We need a compression crimping tool for people who fit coax all day: satellite, CCTV and home AV installers. They use F, BNC and RCA compression connectors on RG59 and RG6, with jackets of 6.1, 6.9 and, for quad shield, 7.6 mm. One tool should do all three. It gets used outdoors with wet hands, one hand on the tool and the other on the cable, so the cable has to go in from the side. It lives in a belt pouch: no longer than 215 mm, under 500 g.

The connector's ring slides up to 7 mm. The push builds to about 2 kN at the end, 2.5 kN with a stubborn one, and nothing may bend at that. An ordinary 2 kN connector shouldn't take more than 250 N of hand squeeze to finish. Pressed lengths run 15 to 25 mm for F (from the face inside the nut), 20 to 30 for BNC and 25 to 35 for RCA (from the shell's rim), and a setting must stay put. The F nut is 3/8-32 with an 8.7 mm bore, and the conductor can stick out 4.8 mm past it. The RCA has a 3.2 mm pin in an 8.3 mm shell. Half-pressed connectors are our biggest complaint: the tool mustn't let go before the last 0.5 mm of the stroke, but a jammed one has to be freeable.

Plan on 20,000 a year, at a middle price. We're a hand-tool maker, mostly presswork and turning. That volume pays for dies and moulds, but we have no welding, and assembly is by hand at a bench.

---

**From the connector back to the hand**

The connector wants 7 mm of travel and 2 kN at the end of it. I take 8.5 mm of stroke and design the load path for 2.5 kN. At 250 N of squeeze I need at least 8:1 near closure, and friction will want more.

First choice: which way does the press point? In line with the handles is the obvious layout, but the press train, from the plunger's tail to the back of the cable holder, is 104.5 mm when open at the longest RCA setting. Ahead of 140 mm of handle that makes about 245 mm, over the limit. I turn the pressing axis across the head, square to the handles.

Second choice: the leverage. A plain lever at a constant 10.7:1 would need 8.5 × 10.7 = 91 mm of hand travel. A toggle needs about 77 mm, because its ratio climbs to that only at the end. The anchor handle's nose is pinned to the head and the drive handle's nose to a slider, each 16.9 mm from a floating main pivot. Squeezing spreads the noses from 17.3 to 25.8 mm. The pivot then stands 10.8 mm behind their line when shut, and 14.5 mm when open. With the hand 116 mm out, 25 mm from the grips' ends, that gives 10.7:1 at closure and 8:1 at the start.

**Keeping the slider from tipping**

The connector sits 30.5 mm to one side of the drive pin, so at 2.5 kN the slider sees 76 N·m of tipping. If the two guide slots took it, their pins, 22.5 mm apart, would each rub with 3.4 kN in 2.5 mm sheet. Instead the slider's upper edges run under two 9 mm rollers on the anchor pin, and its tails on two milled lands of the plunger block, 42.8 mm away when shut. That cuts the load to 1.8 kN an end, and the slots only guide the idle slider and stop it at both ends.

The head is two 2.5 mm C45 plates, 14.8 mm apart. Inside run two 3 mm C45 slider plates with the cable holder's tongue between them. The plunger block has a boss that bears on tabs of the plates in line with the plunger, so the thrust bypasses the block's rivets. The anchor pin is the worst pin: handle and roller loads together bend its 4.9 mm shank to about 650 MPa, which calls for hardened 42CrMo4.

**Holding the cable, fitting three connectors**

A fixed fork wide enough for 7.6 mm cable leaves the ring unsupported on its open side. I use two hardened 2 mm jaws that swing in a slot of the holder. Together they form a 7.7 mm hole, and they open to 8.1 mm when the cable is pushed between their tips. A U of 0.4 mm spring strip shuts them. The holder's wall behind them carries the thrust.

The plunger has an M10 × 1.5 thread, 16.5 mm of adjustment and a knurled lock ring. Its flat 10.5 mm end presses the RCA shell's rim, with the pin in a socket. For F, a nose 8 mm across screws in through a collar. It stands 5.2 mm beyond the collar and is bored 11 mm deep, since the conductor can reach 5.2 + 4.8 = 10 mm into it. For BNC, a disc takes the place of nose and collar, and otherwise parks in a tapped hole in the head. Shut gaps come to about 12.5–29 mm for F, 17–33.5 for BNC and 22.5–39 for RCA.

**No half-pressed connectors**

A toothed sector round the main pivot, at say 15 mm radius, would have to hold 27 N·m, or 1.8 kN on a tooth. A telescopic strut between the handles works at a 34 mm lever and sees 0.8 kN. A 3 mm hardened rack slides in a folded housing, and a pawl clicks over its seven 1.8 mm teeth. The pawl is too long to swing back, so it lodges against a flank if the hand lets go. A land behind the teeth holds it up until the stroke ends, when it drops into a notch and stands up. The return spring, about 32 N shut and 16 N open, then opens the handles. To free a jam, the fitter squeezes lightly and turns a knob on the pawl's shaft.

**Making it at 20,000 a year**

Plates, jaws, rack, pawl and handle walls are blanked from C45 and hardened, with the toggle's holes shaved to keep pin play to 0.1 mm. The handle walls are stepped: 8 mm over the nose, to fit the 8.4 mm between the slider plates, and 11 mm under the grip, to take the 5.6 mm housing. The housing is 1 mm DC01, folded and case-hardened; as we don't weld, its guiding lip ends in an open seam. Block and holder are 42CrMo4 investment castings, because their bosses, arms and spring spigots would waste much bar. Plunger, rings, adaptors and knob are turned from 11SMnPb30. Pins and rivets are cold headed, and riveted ones that must leave something free to move have a shoulder. Steel is blackened and the running parts greased against the wet. The grips are polypropylene with a soft second-shot pad. E-clips to DIN 6799 are bought.

Assembly is by hand in groups:
1. Jaw spring and jaws go into the holder, and the holder is riveted between the slider plates.
2. The strut is built, then the handles are riveted up around it and joined on the main pivot.
3. Plunger and lock ring go into the block, and the head plates are riveted on.
4. Return spring and slider slide in from the open end, then guide and middle pins.
5. Rollers, handles, toggle pins and clips follow, then adaptors and grips.

**Check against the brief**

- Length: 193 mm shut, its longest, against 215. Met.
- Mass: estimated at 440 g against 500; to be weighed.
- Travel, 8.5 mm against 7: met. Pressed lengths: met for all three types, as the shut gaps span 15–25 mm for F, 20–30 for BNC and 25–35 for RCA.
- Cable to 7.6 mm from the side: met, with 8.1 mm between the tips.
- F nut and conductor, RCA shell and pin: they fit, 8 mm nose in 8.7 mm bore, 10 mm of conductor in 11, 8.3 mm shell on 10.5 mm end, 3.2 mm pin in 4.5 mm socket. With a 7 mm ring travel only 1.5 mm is spare for hooking the nut over the nose or the pin into its socket, so loading is to be tested. The nose goes 5.2 mm in, so the nut must swing on; if it can't, the stroke must grow.
- Hand force at 2 kN: 2000 / 10.7 = 187 N without friction, perhaps 220 N with it; to be tested. A connector that needed 2 kN from the start would take more than 250 N.
- Strength at 2.5 kN: to be tested. I estimate 990 MPa at the holder's jaw-pin holes against a yield near 1150. The housing's lip relief may see 700 MPa at 2 kN, so 875 at 2.5, and relies on its case-hardening; the case's depth, or a thicker sheet, has to be worked out. Against the stop, a 400 N squeeze would put 4.3 kN through the pins, beyond the rating, so the stop must move to between the handles, near the hand.
- All-day use: not shown. Each 2 kN press still puts 790 MPa on the holder's holes, so their fatigue has to be worked out.
- Wet: blackening stops rust only while oiled; the finish and the pads' grip are to be tested.
- Release only in the last 0.5 mm: to be tested. Pin play and the give of the handles may use all of it, and must be summed at 2 kN. The teeth also take hold only about halfway through the stroke; a fitter who stops earlier can still open the tool, so that part is missed. Rack, pawl and housing must be laid out anew, so that the pawl takes hold before a 7 mm ring starts to move, yet still swings back when wide open. More teeth alone won't do, as the longer rack would block the pawl's way back. The rack slides only 4.0 mm before that ring moves, and this pawl lodges only after 12.5 mm; whether a smaller pawl is enough, or the strut's pins in the handles must move too, has to be worked out.
- One-handed use: missed for smaller hands. Wide open, the grips span 140 mm where the hand ends up. Nearer the head, 60 mm from the pivot, they span 92 mm, so the fitter starts there and slides down. The handles must close to a smaller angle: shut, they leave 32 mm between the grips at the hand, and how much of that the strut and the fingers can spare has to be worked out. Even if the grips touched when shut, they would span 113 mm there wide open, so small hands will still start nearer the head. Whether that will do has to be tried on them and asked of the buyer.
- Freeing a jam: the knob lifts the pawl 17°, and about 10° clears the teeth; to be tested under load.
- Setting stays put: the lock ring jams the thread; to be tested.
- Price: not costed; due before release.

Two more points stay open. The slider has 0.2 mm of play each side, and the jaws add theirs, so the connector can sit a few tenths off the plunger's axis; whether it still presses straight must be tried. And only 1.55 mm of block is left between the rivet holes and the plunger's thread, and 1.1 mm at the thread's counterbore; the least wall within tolerance has to be worked out.

The model that follows has none of these changes yet. They hold up its release, as dies depend on them.

design.py (build123d, millimetres) builds the pieces and their assembly, and ends with product, the parts list, where each made piece names the folder of its shop programs. Its other words: bodies: what moves as one, the first standing still; joins: how the copies of a body hold; joints: a tree, each at 0 in the pose drawn; after: joints that move first; holds_by: the pair that keeps a setting, or hand, or load; stops: copies that meet at the end of a range; loops: pins that close a linkage; couples: gears, screws, belts and cables; followers: pushed along until they touch; springs: their two ends; order: each copy with the way it comes from, and how far; show: about six seconds of the product at work; stands: false if it is held, hung or bolted down; comes_out: pulls right out; bends: pressed aside as the other moves; in_place: wound, tied or threaded where it sits; yearly: how many are made in a year; spec: the ratings, loads, sizes and flows of such a product. Part 1 of 2:

FILE: design.py
"""Ratcheting compression tool for F, BNC and RCA connectors on RG59 and RG6 cable."""
from functools import cache
from math import asin, degrees, hypot, pi, radians, sqrt, tan

from build123d import *


# Head frame: origin on the anchor pin, x along the pressing axis, y toward the handles, z = 0 midway.
# An outline is a list of corners (x, y) or (x, y, radius).
# Pins, rollers, lands and strut are greased at assembly

# Stack of sheets
PLATE_T, SLIDER_T, WALL_T = 2.5, 3, 2
EDGE_R = 0.4  # die roll on head plates and rack; other blanked edges are square
CORE = 8.4  # between the slider plates
TONGUE = 14.8  # between the head plates
HEAD_T = TONGUE + 2 * PLATE_T
SLIDER_W = CORE + 2 * SLIDER_T
PLAY, PIN_PLAY, SLOT_PLAY = 0.2, 0.1, 0.3  # of a pin in a plain hole, a shaved hole and a slot
CAST_GAP, LAND_GAP = 0.5, 0.05  # between a cast face and what slides past it; on a milled land

# Toggle
SPAN, PIVOT_Y = 25, 11.3  # anchor pin to drive pin as drawn; main pivot behind their line
TO_SHUT, TO_OPEN = 0.8, 7.7  # travel of the slider each way
ANCHOR, DRIVE, PIVOT = (0, 0), (-SPAN, 0), (-SPAN / 2, PIVOT_Y)
GUIDE, MIDDLE, PARK = (-2.5, -13.2), (-16.2, -12.5), (-35, -5.5)
BLOCK_RIVETS, HOLDER_RIVET = [(-45, -22.4), (-37.6, -22.4)], (15.3, -13.2)
BIG_HOLE, SMALL_HOLE, RIVET_D, RIVET_PLAY = 5, 4, 3, 0.1
BIG_PIN, SMALL_PIN, RIVET_HOLE = BIG_HOLE - PIN_PLAY, SMALL_HOLE - PIN_PLAY, RIVET_D + RIVET_PLAY
STEP_PIN, STEP_TENON = 2, 1.3  # body and tenon of the jaw and spring pins, which are spun over against their shoulders
STEP_HOLE, STEP_TENON_HOLE = STEP_PIN + RIVET_PLAY, STEP_TENON + RIVET_PLAY
BIG_HEAD, SMALL_HEAD, RIVET_HEAD = (7.3, 2), (5.4, 1.4), (5.2, 1.1)  # diameter, height
BIG_CLIP, SMALL_CLIP, KNOB_CLIP = (4, 9, 0.7), (3.2, 7, 0.6), (2.3, 6, 0.6)  # DIN 6799: groove, outside, thickness
PIN_END, END_FLOAT = 1.5, 0.3  # beyond the clip's groove; axial play
MID = HEAD_T / 2 + END_FLOAT + BIG_CLIP[2] + 0.05 + PIN_END  # height of the middle plane

# Head plate and plunger block
AXIS_Y, FRONT_Y, BACK_Y = -30.5, -18, 5.8
BLOCK_X0, BLOCK_X1, BLOCK_Y = -50, -33, -38.3
TAB_X, TAB_Y, NOTCH_Y, BOSS_GAP = -41.8, -35.2, -26.3, 0.3
PLATE_OUTLINE = [(BLOCK_X0, TAB_Y, 2), (TAB_X, TAB_Y, 2), (TAB_X, NOTCH_Y, 1.3), (BLOCK_X1, NOTCH_Y, 1.5),
                 (BLOCK_X1, FRONT_Y, 5.5), (10, FRONT_Y, 3), (10, -1.5, 3), (2.5, BACK_Y, 4), (-10, BACK_Y, 4),
                 (-13, 4.3, 4), (-16, BACK_Y, 4), (-32.5, BACK_Y, 4), (BLOCK_X0, -12.5, 4)]
LEG_X, LEG_Y0, LEG_Y1 = -16.3, -20.4, FRONT_Y - CAST_GAP
LEG_RELIEF = 0.4  # beyond the lands the leg falls away from the slider, and clears it however the block tilts on its rivets
# The slider's tipping moment bypasses the slots: its tails run on two lands of the block, its upper edges under two rollers on the anchor pin
LAND_Y, LAND_W, ROLLER_D = FRONT_Y - LAND_GAP, 3.4, 9
LAND_X0, LAND_X1 = -42.8, -33  # the lands end just past the tails' travel
SPRING_Y, SEAT_X0, SEAT_X1 = -12.5, -45, -29  # return spring's axis, and its seats on block and holder
SPIGOT_D, SPIGOT_L = 5.2, 6  # centres each end of the return spring
RETURN_SPRING = dict(wire=0.9, outer=7.8, active_coils=10.5, free_length=32, fitted_length=SEAT_X1 - SEAT_X0)

# Slider and cable holder
SLIDER_Y1, SLIDER_X, TAIL_X, TAIL_Y = -2.9, 19.8, -43.5, -9
SLIDER_OUTLINE = [(SLIDER_X, FRONT_Y, 1.5), (SLIDER_X, -8.5, 2), (14, SLIDER_Y1, 2), (8, SLIDER_Y1, 3), (4, -ROLLER_D / 2, 3), (-10.5, -ROLLER_D / 2, 4),
                  (-22.7, 5.7, 5.7), (-31, 5.7, 5.7), (-31, TAIL_Y, 3), (TAIL_X, TAIL_Y, 3), (TAIL_X, FRONT_Y, 1.5)]
MIDDLE_SLOT = (MIDDLE, TO_OPEN, TO_SHUT, 4.6)  # clears the pin that ties the head plates together
HOLDER_X0, HOLDER_X1, HOLDER_Y, HOLDER_T = 4, 14, -37.5, 18
FLANGE_X, FLANGE_Y, LIP_Y, HOLDER_BACK = -6.3, -22, -20.2, FRONT_Y - CAST_GAP
ARM_Y0, ARM_Y1, ROOT_X, ROOT_R, RIB = -16.8, -7, 9.4, 1.1, 3.5  # the tongue's arm and its rounded root, and the rib under the thin flange
CRADLE_D, MOUTH, CAST_EDGE = 12, 8.4, 0.6
JAW_X, JAW_T, JAW_SLOT = 7, 2, 2.2
JAW_PIVOT, JAW_HOLE, JAW_SWING = (5.7, 6.5), STEP_PIN + PLAY, 13  # pivot about the pressing axis
CABLE_D = 7.7  # takes RG59, RG6 and quad-shield RG6
LEAF_T, LEAF_W, LEAF_R, LEAF_GAP, LEAF_TIP = 0.4, 7.5, 2, 18.4, -37.8
LEAF_NOTCH, LEAF_FREE, LEAF_BOW = (2.8, 3.8), 3, 0.2  # width and depth; degrees of preload and room to bow
LEAF_WAIST = (14, 3)  # width and depth of the round-ended notch that passes the tongue's root
JAW_HEEL = FLANGE_Y - AXIS_Y
JAW_OUTLINE = [(JAW_HEEL, 0.9, 1), (JAW_HEEL - 0.25, JAW_PIVOT[1], 2.8), (JAW_HEEL - 0.5, 9, 1), (-2, LEAF_GAP / 2),
               (-4.5, LEAF_GAP / 2, 0.5), (-5, 11.3, 0.8), (-12.3, 6.5, 1.5), (-12, 3.8, 1), (-4.6, 1.9, 1), (0, 1.9), (3, 0.2)]

# Plunger, lock ring and adaptors; the plunger's origin is its inner end
# Shut gap to the jaws: 12.5 to 29 with collar and nose (F), 17 to 33.5 with the disc (BNC), 22.5 to 39 with the bare plunger (RCA)
PLUNGER_X, THREAD_D, THREAD_P = -20.5, 10, 1.5
BOSS_D, ANVIL_L = 10.5, 4  # the plunger's flat end takes the rim of an RCA plug's 8.3 mm shell
SINK_D = 11  # lets the anvil back into the block
NECK_D, NECK_END, THREAD_END, THUMB_AT, THUMB_D, PLUNGER_L = 7.8, 9.5, 37, 38.5, 7, 44
RING_D, RING_T = 15.5, 3.5
SCREW_IN, SCREW_OUT = 4, PLUNGER_X - BLOCK_X1  # until the lock ring runs out of thread; until the anvil is flush with the block
STUD_D, STUD_P, STUD_L, UNDERCUT_D, UNDERCUT_L = 5, 0.5, 6.5, 4.2, 1  # fine thread of the adaptors
MOUTH_L, TAPPED_L, DRILLED_L = 3, 10.5, 14  # the socket's wide mouth lets the 3.2 mm pin of an RCA plug swing in
POINT, JIG_POINT = tan(radians(20)), tan(radians(31))  # drills of 140 and 118 degrees
BOSS_L, COLLAR_D, COLLAR_L, RECESS_D, RECESS_L = 2, 15, 3, 11.5, 1
COLLAR_HOLE, SHANK_D, SHANK_L = 6, 5.9, 6.5  # the nose's shank passes through the collar into the socket's mouth
NOSE_D, NOSE_L = 8, 6.2  # enters the 3/8-32 UNEF nut of an F connector
BORE_D, BORE_L = 3.3, 11  # clears a conductor that stands 4.8 mm beyond the nut
DISC_D, DISC_T, DISC_NECK_D, DISC_NECK_L = 15, 3, 8, 2.6  # parked by three threads in the head plate until it is needed
KNURL_DEPTH, KNURL_PITCH, BREAK = 0.25, 1, 0.4

# Handle frame: origin on the main pivot, x along the handle, y outward
SPLAY = 8
NOSE_PIN = tuple(Vector(-PIVOT_Y, SPAN / 2).rotate(Axis.Z, -SPLAY))[:2]
NOSE_GAP, WALL_GAP = 4, 7  # between a handle's walls
STEP_AT, STEP_RUN, STEP_ANGLE, STEP_R = 16.5, 3.2, 20, 3
EAR_R, EAR_FLAT, EAR_FOOT, EAR_RISE = 5.4, 7, 11.3, WALL_T + PLAY
WALL_IN, WALL_OUT, WALL_END = 7, 17, 128  # the stretch under the grip
BARB_X0, BARB_X1, BARB_Y = 48.2, 57, 5.1
WALL_OUTLINE = [(-EAR_R, -EAR_R, EAR_R), (3, -EAR_R, EAR_R), (11, WALL_IN, 17), (BARB_X0, WALL_IN, 0.5), (BARB_X0, BARB_Y, 0.5),
                (BARB_X1 - 2.5, BARB_Y, 1), (BARB_X1, WALL_IN, 1), (WALL_END, WALL_IN, 2), (WALL_END, WALL_OUT - 1, 3),
                (100, WALL_OUT, 10), (54, WALL_OUT + 0.4, 20), (37, 24, 10), (14, 24, 60), (-3.5, 22.8, 3), (-6.3, 19.8, 2),
                (-15.2, 19.8, 5.7), (-15.2, 9.3, 4.6), (-EAR_R, 7.8, 3)]
RACK_PIN, HOUSING_PIN = (32.3, 17.3), (90, 12)
SPACER_HOLE, TENON_D, PEEN = 4.5, 3, (3.5, 0.35)  # the handle pins' shoulders and tenons

# Grip: rows of (outer edge, half thickness, outer corner radius) at even steps along the handle
GRIP_X0, GRIP_STEP, GRIP_IN, GRIP_DRAFT = 29, 8, 4, 1.5
GRIP_ROWS = [(28.5, 9, 3), (29.8, 9, 3.5), (27.5, 8.9, 5), (24, 8.8, 5.5), (22.7, 8.7, 5.5), (22.7, 8.7, 5.5),
             (23, 8.7, 5.5), (23.2, 8.7, 5.5), (23.4, 8.7, 5.5), (23.5, 8.7, 5.5), (23.5, 8.7, 5.5), (23.3, 8.7, 5.5),
             (22.7, 8.6, 5.5), (21.2, 8.5, 5.5), (17.5, 8.1, 5.5)]
GRIP_MOUTH, GRIP_TAIL, TAIL_R, GRIP_RIM = [(40.5, 3), (35.5, 17), (29.2, 31)], (140.8, 9), 70, 1.5
PAD_EDGE = [(44.5, 32), (42.8, 24), (42.3, 16), (45.5, 11.6), (51, 14.3), (58, 16.6), (75, 16.8), (100, 15.3), (116, 17.2), (127, 20.1), (134, 23)]
PAD_TOP, PAD_BACK, PAD_DRAFT = 1.1, 1.8, 0.001  # thickness of the pad, and how its edge opens
ROOM_END, ROOM_DRAFT = 137.5, 0.55
GRIP_RIBS, GRIP_RIB_R = (8.6, 15.2), 1.2  # steady the grip on the handle's walls
SLOT_END, SLOT_W = 112.5, 6

# Strut frame: origin in the housing's mouth, y along the rack, x toward the anchor handle
STRUT_AT, STRUT_ANGLE = (-8, 62.5), 12.3
CASE_T, CASE_R, CASE_GAP, CASE_L = 1, 0.5, 3.6, 49.5  # tight bends leave the rack a flat to run on
CASE_HALF, WING_Y, WING_X, CASE_EYE = 4.5, 25.2, -12, 4.3  # the eye inside the handle
LIP_L, LIP_RELIEF, LIP_GAP = 23, 0.5, 0.4  # the lip that guides the rack, its relief, and its open seam to the front wall
STOP_X0, STOP_X1, STOP_Y, STOP_Z = -16.2, -13.1, 29.6, 1.5  # the tab that stops the pawl both ways
RACK_T, RACK_W, RACK_EYE = 3, 6.7, 5.9  # the eye inside the handle
RACK_BACK = CASE_HALF - CASE_T - LAND_GAP
CREST_X = RACK_BACK - RACK_W
PAWL_AT, SPRING_PIN = (-8.3, 30), (-8, 46.5)
TEETH, TOOTH_PITCH, TOOTH_DEPTH = 7, 1.8, 0.8  # square vees
LAST_LAND, RELIEF_DEPTH, RELIEF_L = 1, 2.5, 6.2  # the last tooth holds the pawl up until the stroke ends; the notch behind it
PAWL_T, PAWL_R, PAWL_FLAT, HOOK_AT, HOOK_D = 2, 4.1, 1.4, (-0.8, 4.4), 1.2
PAWL_TILT, PAWL_LIFT, PAWL_TRAIL = 45, 17, 53  # lodged with its end flat on a flank; on to the stop by the knob; stop the other way
PAWL_TIP, PAWL_NOSE = 1.3, 0.2  # width of the end, which lies to one side so that the load seats it, and its corner
PAWL_ARM, PAWL_HEEL = 6.3, 7  # reach of the two horns that meet the stop
PAWL_REACH = sqrt(2) * (CREST_X + TOOTH_DEPTH - PAWL_AT[0]) - PAWL_TIP
FIRST_ROOT = PAWL_AT[1] + (PAWL_REACH - PAWL_TIP) / sqrt(2)  # the gap that the pawl lies in
KNOB_D, KNOB_L, STEM_D, STEM_L, DIMPLE = 8.3, 4.5, 6.5, 6, 1.3
SHAFT_FLAT = PAWL_FLAT - 0.05
CASE_W, CASE_FLAT = CASE_GAP + 2 * CASE_T, CASE_HALF - CASE_T - CASE_R

HEAD = Pos(0, 0, MID)
FLIP = Rot(180, 0, 0)
ALONG_X = Rot(0, 90, 0)
DRIVE_HANDLE = HEAD * Pos(PIVOT) * Rot(0, 0, 90 + SPLAY)
ANCHOR_HANDLE = HEAD * Pos(PIVOT) * Rot(0, 0, 90 - SPLAY) * FLIP
STRUT = HEAD * Pos(STRUT_AT) * Rot(0, 0, STRUT_ANGLE)
PAWL = STRUT * Pos(PAWL_AT) * Rot(0, 0, PAWL_TILT)


def at(frame, *point):
    """A point of a frame, in the product's coordinates."""
    return tuple((frame * Pos(*point)).position)


def in_strut(frame, point):
    return at(STRUT.inverse() * frame, *point)[:2]


RACK_EYE_AT, CASE_EYE_AT = in_strut(ANCHOR_HANDLE, RACK_PIN), in_strut(DRIVE_HANDLE, HOUSING_PIN)
HOOK_EYE, PIN_EYE = Vector(at(PAWL, *HOOK_AT)), Vector(at(STRUT, *SPRING_PIN))
PULL = (PIN_EYE - HOOK_EYE).normalized()
HOOK_END, PIN_HOOK_END = HOOK_EYE - PULL * 0.2, PIN_EYE + PULL * (STEP_PIN / 2 + 0.2)  # crossed hooks, through the pawl and round the pin
PAWL_SPRING = dict(wire=0.35, outer=3.2, active_coils=13.25, free_length=10.7, fitted_length=round((PIN_HOOK_END - HOOK_END).length, 2))


def outline(corners):
    """A polygon with rounded corners."""
    face = Face(Wire.make_polygon([c[:2] for c in corners]))
    for x, y, *radius in corners:
        if radius:
            face = face.fillet_2d(radius[0], [face.vertices().sort_by_distance((x, y, 0))[0]])
    return face if face.normal_at().Z > 0 else -face


def turned(corners):
    """A solid of revolution about z, from corners (radius, z)."""
    with BuildPart() as part:
        with BuildSketch(Plane.XZ):
            add(outline(corners))
        revolve(axis=Axis.Z)
    return part.part


def knurl(diameter, z0, z1):
    """The grooves of a straight knurl."""
    with BuildPart() as grooves:
        with BuildSketch(Plane.XY.offset(z0)):
            with PolarLocations(diameter / 2, round(diameter * pi / KNURL_PITCH)):
                Rectangle(KNURL_DEPTH * sqrt(2), KNURL_DEPTH * sqrt(2), rotation=45)
        extrude(amount=z1 - z0)
    return grooves.part


def slot(centre, back, ahead, width):
    return Pos(centre[0] + (ahead - back) / 2, centre[1]) * SlotCenterToCenter(back + ahead, width, mode=Mode.PRIVATE)


def make_head_plate():
    with BuildPart() as plate:
        with BuildSketch():
            add(outline(PLATE_OUTLINE))
            for centre, pin in ((DRIVE, BIG_PIN), (GUIDE, SMALL_PIN)):
                add(slot(centre, TO_SHUT - SLOT_PLAY / 2, TO_OPEN - SLOT_PLAY / 2, pin + SLOT_PLAY), mode=Mode.SUBTRACT)
        extrude(amount=PLATE_T)
        fillet(plate.edges().group_by(Axis.Z)[-1], EDGE_R)
        for centres, d in (([ANCHOR], BIG_HOLE), ([MIDDLE], SMALL_PIN + PLAY), (BLOCK_RIVETS, RIVET_HOLE), ([PARK], STUD_D)):
            with Locations(*centres):
                Hole(d / 2)
    return plate.part


def spigot(x, way):
    with BuildPart() as peg:
        with BuildSketch(Plane.YZ.offset(x)):
            with Locations((SPRING_Y, 0)):
                Circle(SPIGOT_D / 2)
        extrude(amount=way * SPIGOT_L)
        chamfer(peg.faces().sort_by(Axis.X)[-1 if way > 0 else 0].edges(), 1)
    return peg.part


def block_casting(stock=0):
    with BuildPart() as block:
        with BuildSketch():  # tongue and leg
            add(outline([(BLOCK_X0, BLOCK_Y), (BLOCK_X1, BLOCK_Y), (BLOCK_X1, LEG_Y0, 5), (LEG_X, LEG_Y0, 0.5), (LEG_X, LEG_Y1 - LEG_RELIEF),
                         (LAND_X1, LEG_Y1), (SEAT_X0, LEG_Y1, 0.5), (SEAT_X0, -8.4, 0.5), (-46.5, -8.4, 0.8), (BLOCK_X0, -12.5, 4)]))
        extrude(amount=TONGUE / 2, both=True)
        with BuildSketch():  # boss, which bears on the plates' tabs
            add(outline([(BLOCK_X0, BLOCK_Y), (BLOCK_X1, BLOCK_Y), (BLOCK_X1, NOTCH_Y - BOSS_GAP), (TAB_X, NOTCH_Y - BOSS_GAP, 1.3),
                         (TAB_X, TAB_Y - BOSS_GAP, 1.5), (BLOCK_X0, TAB_Y - BOSS_GAP)]))
        extrude(amount=HEAD_T / 2, both=True)
        fillet(block.edges().filter_by(Axis.X).group_by(Axis.Y)[0], 2.8)
        fillet([e for e in block.edges().filter_by(Plane.YZ) if abs(e.center().X - TAB_X) > 1
                and (e.center().Y < BLOCK_Y + 1 or abs(e.center().Z) > HEAD_T / 2 - 0.1)], CAST_EDGE)
        with BuildSketch(Plane.XZ.offset(-LEG_Y1)):  # lands
            with Locations(((LAND_X0 + LAND_X1) / 2, 0)), GridLocations(0, TONGUE - LAND_W, 1, 2):
                Rectangle(LAND_X1 - LAND_X0, LAND_W)
        extrude(amount=LEG_Y1 - LAND_Y - stock)
        add(spigot(SEAT_X0, 1))
    return block.part


def make_plunger_block():
    with BuildPart() as block:
        add(block_casting())
        with Locations(*BLOCK_RIVETS):
            Hole(RIVET_HOLE / 2)
        with Locations(Pos(BLOCK_X1, AXIS_Y) * ALONG_X):
            Hole(THREAD_D / 2)
            add(turned([(0, 0), (SINK_D / 2, 0), (SINK_D / 2, -ANVIL_L), (0, -ANVIL_L - SINK_D / 2 * JIG_POINT)]), mode=Mode.SUBTRACT)
    return block.part


def make_slider_plate():
    with BuildPart() as plate:
        with BuildSketch():
            add(outline(SLIDER_OUTLINE))
            add(slot(*MIDDLE_SLOT), mode=Mode.SUBTRACT)
        extrude(amount=SLIDER_T)
        for centre, d in ((DRIVE, BIG_HOLE), (GUIDE, SMALL_HOLE), (HOLDER_RIVET, SMALL_HOLE)):
            with Locations(centre):
                Hole(d / 2)
    return plate.part


def make_roller():
    with BuildPart() as roller:
        Cylinder(ROLLER_D / 2, SLIDER_T)
        Hole(BIG_HOLE / 2)
    return roller.part


def cradle(length, mouth):
    """The holder's opening, from the middle of the jaws' slot along the pressing axis."""
    with BuildPart() as opening:
        with BuildSketch(Plane.YZ.offset(JAW_X + JAW_T / 2)):
            with Locations((AXIS_Y, 0)):
                Circle(CRADLE_D / 2)
                Rectangle(2 * CRADLE_D, mouth, align=(Align.MAX, Align.CENTER))
        extrude(amount=length)
    return opening.part

def holder_casting():
    seat_x0, seat_x1, seat_y = HOLDER_X0 - 0.2, HOLDER_X0 + LEAF_W + 0.7, HOLDER_BACK - LEAF_T - LEAF_BOW
    with BuildPart() as holder:
        with BuildSketch():  # cradle and flanges
            add(outline([(HOLDER_X0, HOLDER_Y), (HOLDER_X1, HOLDER_Y), (HOLDER_X1, FLANGE_Y, 0.7), (SLIDER_X, FLANGE_Y, 2.5),
                         (SLIDER_X, HOLDER_BACK), (FLANGE_X, HOLDER_BACK), (FLANGE_X, LIP_Y, 0.5), (HOLDER_X0, LIP_Y, 0.5)]))
        extrude(amount=HOLDER_T / 2, both=True)
        fillet(holder.edges().filter_by(Axis.X).group_by(Axis.Y)[0], 2.5)
        fillet([e for e in holder.edges() if e.center().X > HOLDER_X1 - 0.1 and abs(e.center().Z) > HOLDER_T / 2 - 0.1 and e.center().Y < HOLDER_BACK - 0.1], CAST_EDGE)
        with BuildSketch(Plane.YZ.offset(seat_x0)):  # seat of the jaw spring
            with Locations((HOLDER_BACK, 0)):
                Rectangle(6, HOLDER_T + 2)
            with Locations((seat_y, 0)):
                RectangleRounded(12, HOLDER_T, LEAF_R + 0.2, align=(Align.MAX, Align.CENTER), mode=Mode.SUBTRACT)
        seat = extrude(amount=seat_x1 - seat_x0, mode=Mode.PRIVATE)
        add(seat.fillet(0.5, seat.edges().group_by(Axis.X)[-1].filter_by(lambda e: e.center().Y < HOLDER_BACK and abs(e.center().Z) < HOLDER_T / 2 - 0.1)), mode=Mode.SUBTRACT)
        with BuildSketch():  # rib and tongue; the arm seats the return spring, and the jaw spring slides in under it
            add(outline([(HOLDER_X0 - RIB, LIP_Y), (HOLDER_X0, LIP_Y - RIB), (HOLDER_X0, LIP_Y)]))
            add(outline([(JAW_X, seat_y), (SLIDER_X, seat_y), SLIDER_OUTLINE[1], (14, SLIDER_Y1, 2), (seat_x1, SLIDER_Y1, 2), (JAW_X, ARM_Y1, 3),
                         (SEAT_X1, ARM_Y1, 1), (SEAT_X1, ARM_Y0, 0.5), (JAW_X, ARM_Y0)]))
            add(slot(*MIDDLE_SLOT), mode=Mode.SUBTRACT)
        extrude(amount=CORE / 2, both=True)
        with BuildSketch(Plane.YZ.offset(JAW_X)):  # fillets along the root
            with Locations((seat_y, 0)):
                Rectangle(ROOT_R, CORE + 2 * ROOT_R, align=(Align.MIN, Align.CENTER))
            with Locations((seat_y + ROOT_R, 0)), GridLocations(0, CORE + 2 * ROOT_R, 1, 2):
                Circle(ROOT_R, mode=Mode.SUBTRACT)
        extrude(amount=SLIDER_X - JAW_X)
        with BuildSketch():  # round end of the passage under the arm
            add(outline([(HOLDER_X0, seat_y), (ROOT_X, seat_y, ROOT_R), (ROOT_X, ARM_Y0, ROOT_R), (HOLDER_X0, ARM_Y0)]))
        extrude(amount=HOLDER_T / 2, both=True, mode=Mode.SUBTRACT)
        add(spigot(SEAT_X1, -1))
        add(cradle(HOLDER_X1 - JAW_X, MOUTH), mode=Mode.SUBTRACT)  # passes the cable
        add(cradle(HOLDER_X0 - JAW_X - JAW_T, CRADLE_D), mode=Mode.SUBTRACT)  # passes the connector's body
    return holder.part

def make_cable_holder():
    with BuildPart() as holder:
        add(holder_casting())
        with Locations((JAW_X + JAW_T / 2, FLANGE_Y)):
            Box(JAW_SLOT, 20, HOLDER_T, align=(Align.CENTER, Align.MAX, Align.CENTER), mode=Mode.SUBTRACT)
        with Locations(GUIDE, HOLDER_RIVET):
            Hole(SMALL_HOLE / 2)
        with Locations(*[Pos(HOLDER_X1, AXIS_Y + JAW_PIVOT[0], side * JAW_PIVOT[1]) * ALONG_X for side in (1, -1)]):
            CounterBoreHole(STEP_TENON_HOLE / 2, STEP_HOLE / 2, HOLDER_X1 - JAW_X)
    return holder.part


def make_jaw():
    with BuildPart() as jaw:
        with BuildSketch():
            add(outline(JAW_OUTLINE))
            Circle(CABLE_D / 2, mode=Mode.SUBTRACT)
        extrude(amount=JAW_T / 2, both=True)
        with Locations(JAW_PIVOT):
            Hole(JAW_HOLE / 2)
    return jaw.part


def make_jaw_spring():
    """A U of flat strip: its back lies on x = 0, and its leaves point to -x."""
    length = HOLDER_BACK - LEAF_TIP
    with BuildPart() as spring:
        with BuildSketch():
            add(outline([(-length, -LEAF_GAP / 2 - LEAF_T), (0, -LEAF_GAP / 2 - LEAF_T, LEAF_R + LEAF_T),
                         (0, LEAF_GAP / 2 + LEAF_T, LEAF_R + LEAF_T), (-length, LEAF_GAP / 2 + LEAF_T), (-length, LEAF_GAP / 2),
                         (-LEAF_T, LEAF_GAP / 2, LEAF_R), (-LEAF_T, -LEAF_GAP / 2, LEAF_R), (-length, -LEAF_GAP / 2)]))
        extrude(amount=LEAF_W)
        with BuildSketch(Plane.XZ):  # notches for the jaws' horns
            with Locations((-length, JAW_X + JAW_T / 2 - HOLDER_X0)):
                RectangleRounded(2 * LEAF_NOTCH[1], LEAF_NOTCH[0], 0.5)
        extrude(amount=LEAF_GAP, both=True, mode=Mode.SUBTRACT)
        with BuildSketch(Plane.YZ):  # waist
            with Locations((0, LEAF_W)):
                SlotOverall(LEAF_WAIST[0], 2 * LEAF_WAIST[1])
        extrude(amount=-LEAF_T, mode=Mode.SUBTRACT)
    return spring.part


def make_plunger():
    core, lead = (STUD_D - STUD_P) / 2, (THREAD_D - NECK_D) / 2
    with BuildPart() as plunger:
        add(turned([(0, -DRILLED_L - core * POINT), (core, -DRILLED_L), (core, -TAPPED_L), (STUD_D / 2, -TAPPED_L),
                    (STUD_D / 2, -MOUTH_L - (COLLAR_HOLE - STUD_D) / 2 * POINT), (COLLAR_HOLE / 2, -MOUTH_L), (COLLAR_HOLE / 2, 0),
                    (BOSS_D / 2, 0), (BOSS_D / 2, -ANVIL_L), (NECK_D / 2, -ANVIL_L), (NECK_D / 2, lead - NECK_END),
                    (THREAD_D / 2, -NECK_END), (THREAD_D / 2, -THREAD_END), (THUMB_D / 2, -THUMB_AT),
                    (THUMB_D / 2, BREAK - PLUNGER_L), (THUMB_D / 2 - BREAK, -PLUNGER_L), (0, -PLUNGER_L)]))
        add(knurl(THUMB_D, -PLUNGER_L, -THUMB_AT), mode=Mode.SUBTRACT)
    return plunger.part


def make_collar():
    top = BOSS_L + COLLAR_L
    return turned([(COLLAR_HOLE / 2, 0), (BOSS_D / 2, 0), (BOSS_D / 2, BOSS_L), (COLLAR_D / 2, BOSS_L), (COLLAR_D / 2, top - BREAK),
                   (COLLAR_D / 2 - BREAK, top), (RECESS_D / 2, top), (RECESS_D / 2, top - RECESS_L), (COLLAR_HOLE / 2, top - RECESS_L)])


def make_lock_ring():
    with BuildPart() as ring:
        Cylinder(RING_D / 2, RING_T, align=(Align.CENTER, Align.CENTER, Align.MAX))
        chamfer(ring.edges().filter_by(GeomType.CIRCLE), BREAK)
        Hole(THREAD_D / 2)
        add(knurl(RING_D, -RING_T, 0), mode=Mode.SUBTRACT)
    return ring.part


STUD = [(0, -STUD_L), (STUD_D / 2 - BREAK, -STUD_L), (STUD_D / 2, BREAK - STUD_L), (STUD_D / 2, -UNDERCUT_L), (UNDERCUT_D / 2, -UNDERCUT_L), (UNDERCUT_D / 2, 0)]


def make_nose_adaptor():
    top = SHANK_L + NOSE_L
    with BuildPart() as nose:
        add(turned([*STUD, (SHANK_D / 2, 0), (SHANK_D / 2, SHANK_L), (NOSE_D / 2, SHANK_L), (NOSE_D / 2, top - BREAK), (NOSE_D / 2 - BREAK, top),
                    (BORE_D / 2, top), (BORE_D / 2, top - BORE_L), (0, top - BORE_L - BORE_D / 2 * POINT)]))
        add(knurl(NOSE_D, SHANK_L, top), mode=Mode.SUBTRACT)
    return nose.part


def make_disc_adaptor():
    top = DISC_NECK_L + DISC_T
    with BuildPart() as disc:
        add(turned([*STUD, (DISC_NECK_D / 2, 0), (DISC_NECK_D / 2, DISC_NECK_L), (DISC_D / 2, DISC_NECK_L), (DISC_D / 2, top - BREAK),
                    (DISC_D / 2 - BREAK, top), (0, top)]))
        add(knurl(DISC_D, DISC_NECK_L, top), mode=Mode.SUBTRACT)
    return disc.part


def joggle(x0, x1, x2, x3, low, high):
    """Section of a sheet whose underside runs at low from x0 to x1, and at high from x2 to x3."""
    lead = WALL_T * tan(asin((high - low) / hypot(x2 - x1, high - low)) / 2)
    first, second = (STEP_R + WALL_T, STEP_R) if high > low else (STEP_R, STEP_R + WALL_T)
    return outline([(x0, low), (x1, low, first), (x2, high, second), (x3, high),
                    (x3, high + WALL_T), (x2 - lead, high + WALL_T, first), (x1 - lead, low + WALL_T, second), (x0, low + WALL_T)])


def wall_form(ear):
    """The pressed sheet that a handle wall is trimmed from; a raised ear lies over the other handle."""
    low = NOSE_GAP / 2
    with BuildPart() as form:
        with BuildSketch(Plane.XZ.rotated((0, 0, STEP_ANGLE))):
            add(joggle(-40, STEP_AT + 0.4, STEP_AT + 0.4 + STEP_RUN, 160, low, WALL_GAP / 2))
        extrude(amount=70, both=True)
        if ear:
            Cylinder(EAR_FOOT + 2, 20, mode=Mode.SUBTRACT)
            with BuildSketch(Plane.XZ):
                add(joggle(0, EAR_FLAT, EAR_FOOT - 0.5, EAR_FOOT + 2, low + EAR_RISE, low))
            revolve(axis=Axis.Z)
    return form.part


WALL_HOLES = [((0, 0), BIG_HOLE), (NOSE_PIN, BIG_HOLE), (RACK_PIN, TENON_D), (HOUSING_PIN, TENON_D)]


@cache
def handle_wall(ear):
    with BuildPart() as wall:
        add(wall_form(ear))
        with BuildSketch():
            add(outline(WALL_OUTLINE))
        extrude(amount=10, mode=Mode.INTERSECT)
        for centre, d in WALL_HOLES:
            with Locations(centre):
                Hole(d / 2)
    return wall.part


def make_front_drive_wall():
    return handle_wall(False)


def make_rear_drive_wall():
    return mirror(handle_wall(False), Plane.XY)


def make_front_anchor_wall():
    return mirror(handle_wall(True), Plane.XY)


def make_rear_anchor_wall():
    return handle_wall(True)


@cache
def grip_loft(top=0, back=0):
    """The grip's D-shaped body, less so much on its flanks and its back."""
    with BuildPart() as body:
        for i, (out, half, r) in enumerate(GRIP_ROWS):
            y0, y1, z = GRIP_IN - back, out - back, half - top
            lean = z * tan(radians(GRIP_DRAFT))
            upper = [(y1 - lean, z, r - top), (y0 + lean, z, 1.6)]
            with BuildSketch(Plane.YZ.offset(GRIP_X0 + i * GRIP_STEP)):
                add(outline([(y1, 0), *upper, (y0, 0), *[(y, -z, r) for y, z, r in upper[::-1]]]))
        loft()
    return body.part


@cache
def grip_body():
    with BuildPart() as body:
        add(grip_loft())
        with BuildSketch():  # slanted mouth
            with BuildLine():
                ThreePointArc(*GRIP_MOUTH)
                Polyline(GRIP_MOUTH[-1], (20, GRIP_MOUTH[-1][1]), (20, GRIP_MOUTH[0][1]), GRIP_MOUTH[0])
            make_face()
        extrude(amount=10, both=True, mode=Mode.SUBTRACT)
        with Locations((GRIP_TAIL[0] - TAIL_R, GRIP_TAIL[1])):  # crowned tail
            Sphere(TAIL_R, rotation=(0, 0, 90), mode=Mode.INTERSECT)
        ends = body.faces().sort_by(Axis.X)
        fillet(ends[0].edges() + ends[-1].edges(), GRIP_RIM)
    return body.part


@cache
def pad_room():
    """All that lies outside the grip's core, within the pad's edge."""
    with BuildPart() as room:
        for z in (-10, 0, 10):
            with BuildSketch(Plane.XY.offset(z)):
                with BuildLine():
                    Spline(*PAD_EDGE)
                    Polyline(PAD_EDGE[-1], (PAD_EDGE[-1][0], PAD_EDGE[0][1]), PAD_EDGE[0])
                make_face()
                scale(by=1 + PAD_DRAFT * abs(z), about=(90, PAD_EDGE[0][1], 0))
        loft(ruled=True)
        add(grip_loft(PAD_TOP, PAD_BACK), mode=Mode.SUBTRACT)
    return room.part


def grip_room():
    """The pocket for the handle, drafted toward its mouth."""
    half = lambda x: WALL_GAP / 2 + WALL_T + (WALL_END - x) * tan(radians(ROOM_DRAFT))
    with BuildPart() as room:
        with BuildSketch():
            add(outline([(20, BARB_Y + 0.5), (BARB_X0, BARB_Y + 0.8), (BARB_X1, WALL_IN - 0.7), (WALL_END, WALL_IN), (ROOM_END, WALL_IN + 0.1),
                         (ROOM_END, 15), (WALL_END, WALL_OUT - 0.5), (100, WALL_OUT), (56, WALL_OUT + 0.5, 20), (38, 26, 10), (20, 26.5)]))
        extrude(amount=10, both=True)
        with BuildSketch(Plane.XZ):
            Polygon((20, -half(20)), (ROOM_END, -half(ROOM_END)), (ROOM_END, half(ROOM_END)), (20, half(20)), align=None)
        extrude(amount=30, both=True, mode=Mode.INTERSECT)
        with BuildSketch(Plane.YZ):
            with Locations(*[(y, side * (half(WALL_END) + 0.03 + GRIP_RIB_R)) for y in GRIP_RIBS for side in (1, -1)]):
                Circle(GRIP_RIB_R)
        extrude(amount=ROOM_END, mode=Mode.SUBTRACT)
    return room.part


def grip_slot():
    """The slot for the strut, and the notch that the walls' barbs snap into."""
    with BuildPart() as cut:
        with BuildSketch(Plane.XZ.offset(-WALL_IN - 0.1)):
            with Locations((SLOT_END, 0)):
                RectangleRounded(SLOT_END - 20, SLOT_W, 2, align=(Align.MAX, Align.CENTER))
            with Locations((BARB_X0 - 0.1, 0)):
                Rectangle(BARB_X1 - BARB_X0 + 0.6, WALL_GAP + 2 * WALL_T + 0.2, align=(Align.MIN, Align.CENTER))
        extrude(amount=20)
    return cut.part


def make_grip():
    with BuildPart() as grip:
        add(grip_body())
        for cut in (pad_room(), grip_room(), grip_slot()):
            add(cut, mode=Mode.SUBTRACT)
    return grip.part


def make_grip_pad():
    with BuildPart() as pad:
        add(grip_body())
        add(pad_room(), mode=Mode.INTERSECT)
    return pad.part


CASE_WING = [(CASE_EYE_AT[0] - CASE_EYE, CASE_EYE_AT[1] - 2, 4), (CASE_EYE_AT[0] - CASE_EYE, CASE_L, 5)]
FRONT_EDGE = [(-CASE_HALF, 0, 0.5), (-CASE_HALF, WING_Y, 1), (WING_X, WING_Y, 3), *CASE_WING]
STOP_ROOT = STOP_Y + CASE_R
REAR_EDGE = [(LIP_RELIEF - CASE_FLAT, LIP_L, LIP_RELIEF), (LIP_RELIEF - CASE_FLAT, WING_Y, 1.5), (WING_X, WING_Y, 3),
             (WING_X, STOP_ROOT + CASE_T, 0.5), (STOP_X1, STOP_ROOT + CASE_T, 0.5)]  # up to the stop
CASE_HOLES = [(PAWL_AT, SMALL_HOLE, SMALL_HOLE), (SPRING_PIN, STEP_HOLE, STEP_TENON_HOLE), (CASE_EYE_AT, SPACER_HOLE, SPACER_HOLE)]  # front, rear


def make_ratchet_housing():
    inner, outer, x = CASE_GAP / 2, CASE_W / 2, CASE_HALF
    rear = [(-CASE_FLAT, 0), (-CASE_FLAT, LIP_L), *REAR_EDGE, (STOP_X1, STOP_ROOT), (STOP_X0, STOP_ROOT), *CASE_WING]
    with BuildPart() as housing:
        with BuildSketch(Plane.XZ):  # the fold
            add(outline([(0, -outer), (x, -outer, CASE_R + CASE_T), (x, outer, CASE_R + CASE_T), (0, outer),
                         (0, inner), (x - CASE_T, inner, CASE_R), (x - CASE_T, -inner, CASE_R), (0, -inner)]))
        extrude(amount=-CASE_L)
        with BuildSketch(Plane.XZ):  # the lip
            add(outline([(0, -outer), (-x, -outer, CASE_R + CASE_T), (-x, inner - LIP_GAP),
                         (CASE_T - x, inner - LIP_GAP), (CASE_T - x, -inner, CASE_R), (0, -inner)]))
        extrude(amount=-LIP_L)
        with BuildSketch(Plane.YZ.offset(STOP_X0)):  # the stop
            add(outline([(STOP_ROOT + CASE_T, -outer), (STOP_Y - CASE_T, -outer, CASE_R + CASE_T), (STOP_Y - CASE_T, STOP_Z), (STOP_Y, STOP_Z),
                         (STOP_Y, -inner, CASE_R), (STOP_ROOT + CASE_T, -inner)]))
        extrude(amount=STOP_X1 - STOP_X0)
        for side, (z, edge) in enumerate(((inner, FRONT_EDGE), (-outer, rear))):
            with BuildSketch(Plane.XY.offset(z)):
                add(outline([(0, 0), *edge, (0, CASE_L)]))
                for centre, *d in CASE_HOLES:
                    with Locations(centre):
                        Circle(d[side] / 2, mode=Mode.SUBTRACT)
            extrude(amount=CASE_T)
    return housing.part


def rack_blank():
    tip, last = FIRST_ROOT + TEETH * TOOTH_PITCH, FIRST_ROOT - TOOTH_DEPTH - LAST_LAND
    floor, (ex, ey) = CREST_X + RELIEF_DEPTH, RACK_EYE_AT
    with BuildSketch() as blank:
        add(outline([(RACK_BACK, tip, 1), (CREST_X, tip), (CREST_X, last), (floor, last - RELIEF_DEPTH, 1), (floor, last - RELIEF_L + 0.5, 1),
                     (CREST_X, last - RELIEF_L, 0.5), (CREST_X, -12.8, 10), (ex - 2, ey + 2.8), (ex + 3.5, ey + 4.7), (RACK_BACK, -10.2, 5)]))
        with Locations(RACK_EYE_AT):
            Circle(RACK_EYE)
            Circle(SPACER_HOLE / 2, mode=Mode.SUBTRACT)
    return blank.face()


def make_rack():
    with BuildPart() as rack:
        extrude(rack_blank(), RACK_T / 2, both=True)
        fillet(rack.edges().filter_by(lambda e: abs(e.center().Z) > RACK_T / 4), EDGE_R)
        with BuildSketch():  # gaps between the teeth, and the lead-in at the tip
            with Locations(*[(CREST_X, FIRST_ROOT + i * TOOTH_PITCH) for i in range(TEETH + 1)]):
                RegularPolygon(TOOTH_DEPTH, 4)
        extrude(amount=RACK_T, both=True, mode=Mode.SUBTRACT)
    return rack.part


def horn(reach, y, turn):
    """The pawl's edge, from root to tip, that lies on the stop's face at y when the pawl has turned so far."""
    return [tuple(Vector(-r, y - PAWL_AT[1]).rotate(Axis.Z, -turn))[:2] for r in (PAWL_R - 1, reach)]

def make_pawl(stock=0):
    arm_root, arm = horn(PAWL_ARM, STOP_Y, PAWL_TILT + PAWL_LIFT)
    heel_root, heel = horn(PAWL_HEEL, STOP_Y - CASE_T, -PAWL_TRAIL)
    end = PAWL_REACH + stock
    with BuildPart() as pawl:
        with BuildSketch() as blank:
            add(outline([(end, -PAWL_TIP, PAWL_NOSE), (end, -stock / 2), (PAWL_REACH - 4, 2), (0.4, 6, 1.5), (*arm, 0.5), arm_root,
                         heel_root, (*heel, 0.5), (2.6, -PAWL_R, 2), (PAWL_R - 0.1, -PAWL_TIP, 0.8)]))
            Circle(PAWL_R)
            fillet([v for v in blank.vertices() if abs(Vector(v).length - PAWL_R) < 0.001], 0.4)
        extrude(amount=PAWL_T / 2, both=True)
        with BuildSketch():  # D-shaped hole
            Circle(SMALL_HOLE / 2)
            with Locations((0, PAWL_FLAT)):
                Rectangle(SMALL_HOLE, SMALL_HOLE, align=(Align.CENTER, Align.MIN), mode=Mode.SUBTRACT)
        extrude(amount=PAWL_T, both=True, mode=Mode.SUBTRACT)
        with Locations(HOOK_AT):
            Hole(HOOK_D / 2)
    return pawl.part


def shank(d, grip, clip):
    """Corners of a pin's shank from its tip to z = 0, with the groove for a DIN 6799 clip."""
    r, (groove, _, thick) = d / 2, clip
    z0, z1 = -grip - END_FLOAT, -grip - END_FLOAT - thick - 0.05
    return [(0, z1 - PIN_END), (r - BREAK, z1 - PIN_END), (r, z1 - PIN_END + BREAK), (r, z1), (groove / 2, z1), (groove / 2, z0), (r, z0), (r, 0)]


def make_release_knob():
    top = STEM_L + KNOB_L
    with BuildPart() as knob:
        add(turned([*shank(SMALL_PIN, CASE_W, KNOB_CLIP), (STEM_D / 2, 0), (STEM_D / 2, STEM_L), (KNOB_D / 2, STEM_L), (KNOB_D / 2, top - BREAK),
                    (KNOB_D / 2 - BREAK, top), (DIMPLE, top), (0, top - DIMPLE)]))
        add(knurl(KNOB_D, STEM_L, top), mode=Mode.SUBTRACT)
        with Locations((0, SHAFT_FLAT, -CASE_T)):  # flat that drives the pawl
            Box(SMALL_HOLE, 2, 10, align=(Align.CENTER, Align.MIN, Align.MAX), mode=Mode.SUBTRACT)
    return knob.part


def clip_pin(pin, grip, head, clip):
    d, h = head
    return turned([*shank(pin, grip, clip), (d / 2, 0), (d / 2, h, 0.5), (0, h)])


PIVOT_GRIP = NOSE_GAP + 2 * (EAR_RISE + WALL_T)


def make_toggle_pin():
    return clip_pin(BIG_PIN, HEAD_T, BIG_HEAD, BIG_CLIP)


def make_main_pivot():
    return clip_pin(BIG_PIN, PIVOT_GRIP, BIG_HEAD, BIG_CLIP)


def make_guide_pin():
    return clip_pin(SMALL_PIN, HEAD_T, SMALL_HEAD, SMALL_CLIP)


def rivet(pin, grip, head, round_=0.4, shoulder=0):
    """A rivet as set: the made head stands on z = 0, the upset one under the grip. With a shoulder it grips only what lies beyond that."""
    (d, h), r, tail = head, pin / 2, -grip - 0.4 * pin
    body = [(r, -shoulder), (STEP_PIN / 2, -shoulder), (STEP_PIN / 2, 0)] if shoulder else [(r, 0)]
    return turned([(0, tail), (1.45 * r, tail, 0.3), (1.45 * r, -grip), (r, -grip), *body, (d / 2, 0), (d / 2, h, round_), (0, h)])


def make_block_rivet():
    return rivet(RIVET_D, HEAD_T, RIVET_HEAD)

def make_holder_rivet():
    return rivet(SMALL_PIN, SLIDER_W, SMALL_HEAD)


def make_jaw_pin():
    return rivet(STEP_TENON, HOLDER_X1 - HOLDER_X0, (4.2, 1), shoulder=HOLDER_X1 - JAW_X + (JAW_SLOT - JAW_T) / 2)


def make_spring_pin():
    return rivet(STEP_TENON, CASE_W, (3.6, 1.2), 1.1, shoulder=CASE_T + CASE_GAP)


def make_handle_pin():
    """A spacer between a handle's walls, peened over both."""
    (d, h), z0, z1 = PEEN, WALL_GAP / 2, WALL_GAP / 2 + WALL_T
    half = [((SPACER_HOLE - PLAY) / 2, z0), (TENON_D / 2 - 0.05, z0), (TENON_D / 2 - 0.05, z1), (d / 2, z1), (d / 2, z1 + h), (0, z1 + h)]
    return turned([*[(r, -z) for r, z in half[::-1]], *half])


def coil(wire, outer, fitted_length, **_):
    with BuildPart() as spring:
        with BuildSketch():
            Circle(outer / 2)
            Circle(outer / 2 - wire, mode=Mode.SUBTRACT)
        extrude(amount=fitted_length)
    return spring.part


def make_return_spring():
    return coil(**RETURN_SPRING)


def make_pawl_spring():
    return coil(**PAWL_SPRING)


def e_clip(groove, outside, thick):
    with BuildPart() as clip:
        with BuildSketch():
            Circle(outside / 2)
            Circle(groove / 2, mode=Mode.SUBTRACT)
            Polygon((0, -0.42 * groove), (outside, -0.7 * groove), (outside, 0.7 * groove), (0, 0.42 * groove), align=None, mode=Mode.SUBTRACT)
            with PolarLocations(0.55 * groove, 2, 120, 240):
                RectangleRounded(0.4 * groove, 0.55 * groove, 0.3, mode=Mode.SUBTRACT)
        extrude(amount=thick)
    return clip.part


FRONT, REAR = HEAD * Pos(0, 0, HEAD_T / 2), HEAD * Pos(0, 0, -HEAD_T / 2)
UPPER_JAW = HEAD * Location(Plane.YZ.offset(JAW_X + JAW_T / 2)) * Pos(AXIS_Y, 0)
LOWER_JAW = UPPER_JAW * FLIP
PLUNGER = HEAD * Pos(PLUNGER_X, AXIS_Y) * ALONG_X

if __name__ == "__main__":
    head_plate, slider_plate, jaw, grip, pad = make_head_plate(), make_slider_plate(), make_jaw(), make_grip(), make_grip_pad()
    toggle_pin, guide_pin, handle_pin, roller = make_toggle_pin(), make_guide_pin(), make_handle_pin(), make_roller()
    block_rivet, jaw_pin, big_clip, small_clip = make_block_rivet(), make_jaw_pin(), e_clip(*BIG_CLIP), e_clip(*SMALL_CLIP)
    seat = Pos(0, 0, END_FLOAT + 0.025)
    assembly = Compound(children=[
        REAR * head_plate,  # Head plate-1
        FRONT * Pos(0, 0, -PLATE_T) * head_plate,  # Head plate-2
        HEAD * make_plunger_block(),  # Plunger block-1
        *[FRONT * Pos(place) * block_rivet for place in BLOCK_RIVETS],  # Block rivet
        HEAD * Pos(SEAT_X0, SPRING_Y) * ALONG_X * make_return_spring(),  # Return spring-1
        HEAD * Pos(0, 0, -SLIDER_W / 2) * slider_plate,  # Slider plate-1
        HEAD * Pos(0, 0, CORE / 2) * slider_plate,  # Slider plate-2
        *[HEAD * Pos(*ANCHOR, side * (CORE + SLIDER_T) / 2) * roller for side in (-1, 1)],  # Roller
        HEAD * make_cable_holder(),  # Cable holder-1
        HEAD * Pos(*HOLDER_RIVET, SLIDER_W / 2) * make_holder_rivet(),  # Holder rivet-1
        *[place * jaw for place in (UPPER_JAW, LOWER_JAW)],  # Jaw
        *[HEAD * Pos(HOLDER_X1, AXIS_Y + JAW_PIVOT[0], side * JAW_PIVOT[1]) * ALONG_X * jaw_pin for side in (1, -1)],  # Jaw pin
        HEAD * Location(Plane.YZ.offset(HOLDER_X0)) * Pos(HOLDER_BACK, 0) * make_jaw_spring(),  # Jaw spring-1
        PLUNGER * make_plunger(),  # Plunger-1
        HEAD * Pos(BLOCK_X0, AXIS_Y) * ALONG_X * make_lock_ring(),  # Lock ring-1
        PLUNGER * make_collar(),  # Collar-1
        PLUNGER * Pos(0, 0, BOSS_L + COLLAR_L - RECESS_L - SHANK_L) * make_nose_adaptor(),  # Nose adaptor-1
        FRONT * Pos(PARK) * make_disc_adaptor(),  # Disc adaptor-1
        *[FRONT * Pos(place) * toggle_pin for place in (ANCHOR, DRIVE)],  # Toggle pin
        FRONT * Pos(GUIDE) * guide_pin,  # Guide pin-1
        REAR * Pos(MIDDLE) * FLIP * guide_pin,  # Guide pin-2
        HEAD * Pos(*PIVOT, -PIVOT_GRIP / 2) * FLIP * make_main_pivot(),  # Main pivot-1
        *[REAR * Pos(place) * FLIP * seat * Rot(0, 0, 90) * big_clip for place in (ANCHOR, DRIVE)],  # Large clip
        HEAD * Pos(*PIVOT, PIVOT_GRIP / 2) * seat * Rot(0, 0, 135) * big_clip,  # Large clip-3
        REAR * Pos(GUIDE) * FLIP * seat * small_clip,  # Small clip-1
        FRONT * Pos(MIDDLE) * seat * Rot(0, 0, -90) * small_clip,  # Small clip-2
        PAWL * Pos(0, 0, -CASE_W / 2) * FLIP * seat * Rot(0, 0, 180) * e_clip(*KNOB_CLIP),  # Knob clip-1
        DRIVE_HANDLE * make_front_drive_wall(),  # Front drive wall-1
        DRIVE_HANDLE * make_rear_drive_wall(),  # Rear drive wall-1
        ANCHOR_HANDLE * make_front_anchor_wall(),  # Front anchor wall-1
        ANCHOR_HANDLE * make_rear_anchor_wall(),  # Rear anchor wall-1
        *[handle * Pos(place) * handle_pin for handle in (DRIVE_HANDLE, ANCHOR_HANDLE) for place in (RACK_PIN, HOUSING_PIN)],  # Handle pin
        *[handle * grip for handle in (DRIVE_HANDLE, ANCHOR_HANDLE)],  # Grip
        *[handle * pad for handle in (DRIVE_HANDLE, ANCHOR_HANDLE)],  # Grip pad
        STRUT * make_ratchet_housing(),  # Ratchet housing-1
        STRUT * make_rack(),  # Rack-1
        PAWL * make_pawl(),  # Pawl-1
        PAWL * Pos(0, 0, CASE_W / 2) * make_release_knob(),  # Release knob-1
        STRUT * Pos(*SPRING_PIN, CASE_W / 2) * make_spring_pin(),  # Spring pin-1
        Location(Plane(HOOK_END, x_dir=(0, 0, 1), z_dir=PULL)) * make_pawl_spring(),  # Pawl spring-1
    ])


def made(name, material, finish="blackened steel", **words):
    return {name: {"folder": name.lower().replace(" ", "_"), "material": material, "finish": finish, **words}}


def thread(male, d, pitch, start, end):
    return {"male": male, "d": d, "pitch": pitch, "from": start, "to": end}


STUD_THREAD = thread(True, STUD_D, STUD_P, (0, 0, 0), (0, 0, -STUD_L))
C45, ALLOY, FREE, SOFT = "steel C45", "alloy steel 42CrMo4", "free-cutting steel 11SMnPb30", "cold-heading steel C10C"
TOGGLE_ARM = hypot(SPAN / 2, PIVOT_Y)
SHUT, OPEN = (2 * degrees(asin(SPAN / 2 / TOGGLE_ARM) - asin(span / 2 / TOGGLE_ARM)) for span in (SPAN + TO_SHUT, SPAN - TO_OPEN))
X, Z = (1, 0, 0), (0, 0, 1)
TURN = 360 / THREAD_P  # degrees a millimetre
DRIVE_WAY, ANCHOR_WAY, RACK_WAY = (tuple(frame.x_axis.direction) for frame in (DRIVE_HANDLE, ANCHOR_HANDLE, STRUT * Rot(0, 0, 90)))
ROLLERS = ("rear roller", "front roller")
FROM_FRONT, FROM_REAR = {"from": Z, "travel": 30}, {"from": (0, 0, -1), "travel": 30}


def clip_step(name, frame, angle):
    """A clip goes on from its closed side."""
    return {"put": [name], "from": tuple((frame * Rot(0, 0, angle + 180)).x_axis.direction), "travel": 6}


product = {
    "name": "Coaxial compression tool",
    "yearly": 20000,
    "pieces": {
        **made("Head plate", C45, threads=[thread(False, STUD_D, STUD_P, (*PARK, 0), (*PARK, PLATE_T))]), **made("Slider plate", C45),
        **made("Plunger block", ALLOY, threads=[thread(False, THREAD_D, THREAD_P, (BLOCK_X0, AXIS_Y, 0), (BLOCK_X1 - ANVIL_L, AXIS_Y, 0))]),
        **made("Cable holder", ALLOY), **made("Roller", ALLOY),
        **made("Jaw", C45), **made("Jaw spring", "spring steel", flexible=True),
        **made("Plunger", FREE, threads=[thread(True, THREAD_D, THREAD_P, (0, 0, -NECK_END), (0, 0, -THREAD_END)),
                                         thread(False, STUD_D, STUD_P, (0, 0, -MOUTH_L), (0, 0, -TAPPED_L))]),
        **made("Lock ring", FREE, threads=[thread(False, THREAD_D, THREAD_P, (0, 0, 0), (0, 0, -RING_T))]),
        **made("Collar", FREE), **made("Nose adaptor", FREE, threads=[STUD_THREAD]), **made("Disc adaptor", FREE, threads=[STUD_THREAD]),
        **made("Front drive wall", C45), **made("Rear drive wall", C45), **made("Front anchor wall", C45), **made("Rear anchor wall", C45),
        **made("Grip", "PP", "#5b9be0 plastic"), **made("Grip pad", "TPE", "black rubber"),
        **made("Ratchet housing", "steel DC01"), **made("Rack", C45), **made("Pawl", C45), **made("Release knob", FREE),
        **made("Return spring", "spring steel"), **made("Pawl spring", "spring steel"),
        **made("Toggle pin", ALLOY), **made("Main pivot", ALLOY), **made("Guide pin", ALLOY),
        **made("Block rivet", SOFT, set=True), **made("Holder rivet", SOFT, set=True), **made("Jaw pin", SOFT, set=True),
        **made("Spring pin", SOFT, set=True), **made("Handle pin", SOFT, set=True),
        "Large clip": {"bought": "DIN6799 4", "finish": "blackened steel"},
        "Small clip": {"bought": "DIN6799 3.2", "finish": "blackened steel"},
        "Knob clip": {"bought": "DIN6799 2.3", "finish": "blackened steel"},
    },
    "bodies": {
        "head": ["Head plate-1", "Head plate-2", "Plunger block-1"],
        "slider": ["Slider plate-1", "Slider plate-2", "Cable holder-1", "Holder rivet-1", "Jaw pin-1", "Jaw pin-2", "Jaw spring-1",
                   "Toggle pin-2", "Large clip-2", "Guide pin-1", "Small clip-1"],
        "rear roller": ["Roller-1"],
        "front roller": ["Roller-2"],
        "anchor handle": ["Front anchor wall-1", "Rear anchor wall-1", "Handle pin-3", "Handle pin-4", "Grip-2", "Grip pad-2", "Main pivot-1", "Large clip-3"],
        "drive handle": ["Front drive wall-1", "Rear drive wall-1", "Handle pin-1", "Handle pin-2", "Grip-1", "Grip pad-1"],
        "housing": ["Ratchet housing-1", "Spring pin-1", "Pawl spring-1"],
        "rack": ["Rack-1"],
        "pawl": ["Pawl-1", "Release knob-1", "Knob clip-1"],
        "upper jaw": ["Jaw-1"],
        "lower jaw": ["Jaw-2"],
        "plunger": ["Plunger-1", "Collar-1", "Nose adaptor-1"],
        "lock ring": ["Lock ring-1"],
    },
    "joins": [
        *[[f"Block rivet-{i}", "Head plate-1", "stake"] for i in (1, 2)],
        ["Holder rivet-1", "Slider plate-1", "stake"], ["Spring pin-1", "Ratchet housing-1", "stake"],
        *[[f"Jaw pin-{i}", "Cable holder-1", "stake"] for i in (1, 2)],
        *[[f"Handle pin-{i}", f"{side} {handle} wall-1", "stake"] for handle, pins in (("drive", (1, 2)), ("anchor", (3, 4))) for i in pins for side in ("Front", "Rear")],
        *[[f"Grip pad-{i}", f"Grip-{i}", "overmould"] for i in (1, 2)],
        *[[f"Grip-{i}", f"{side} {handle} wall-1", "snap"] for i, handle in ((1, "drive"), (2, "anchor")) for side in ("Front", "Rear")],
    ],
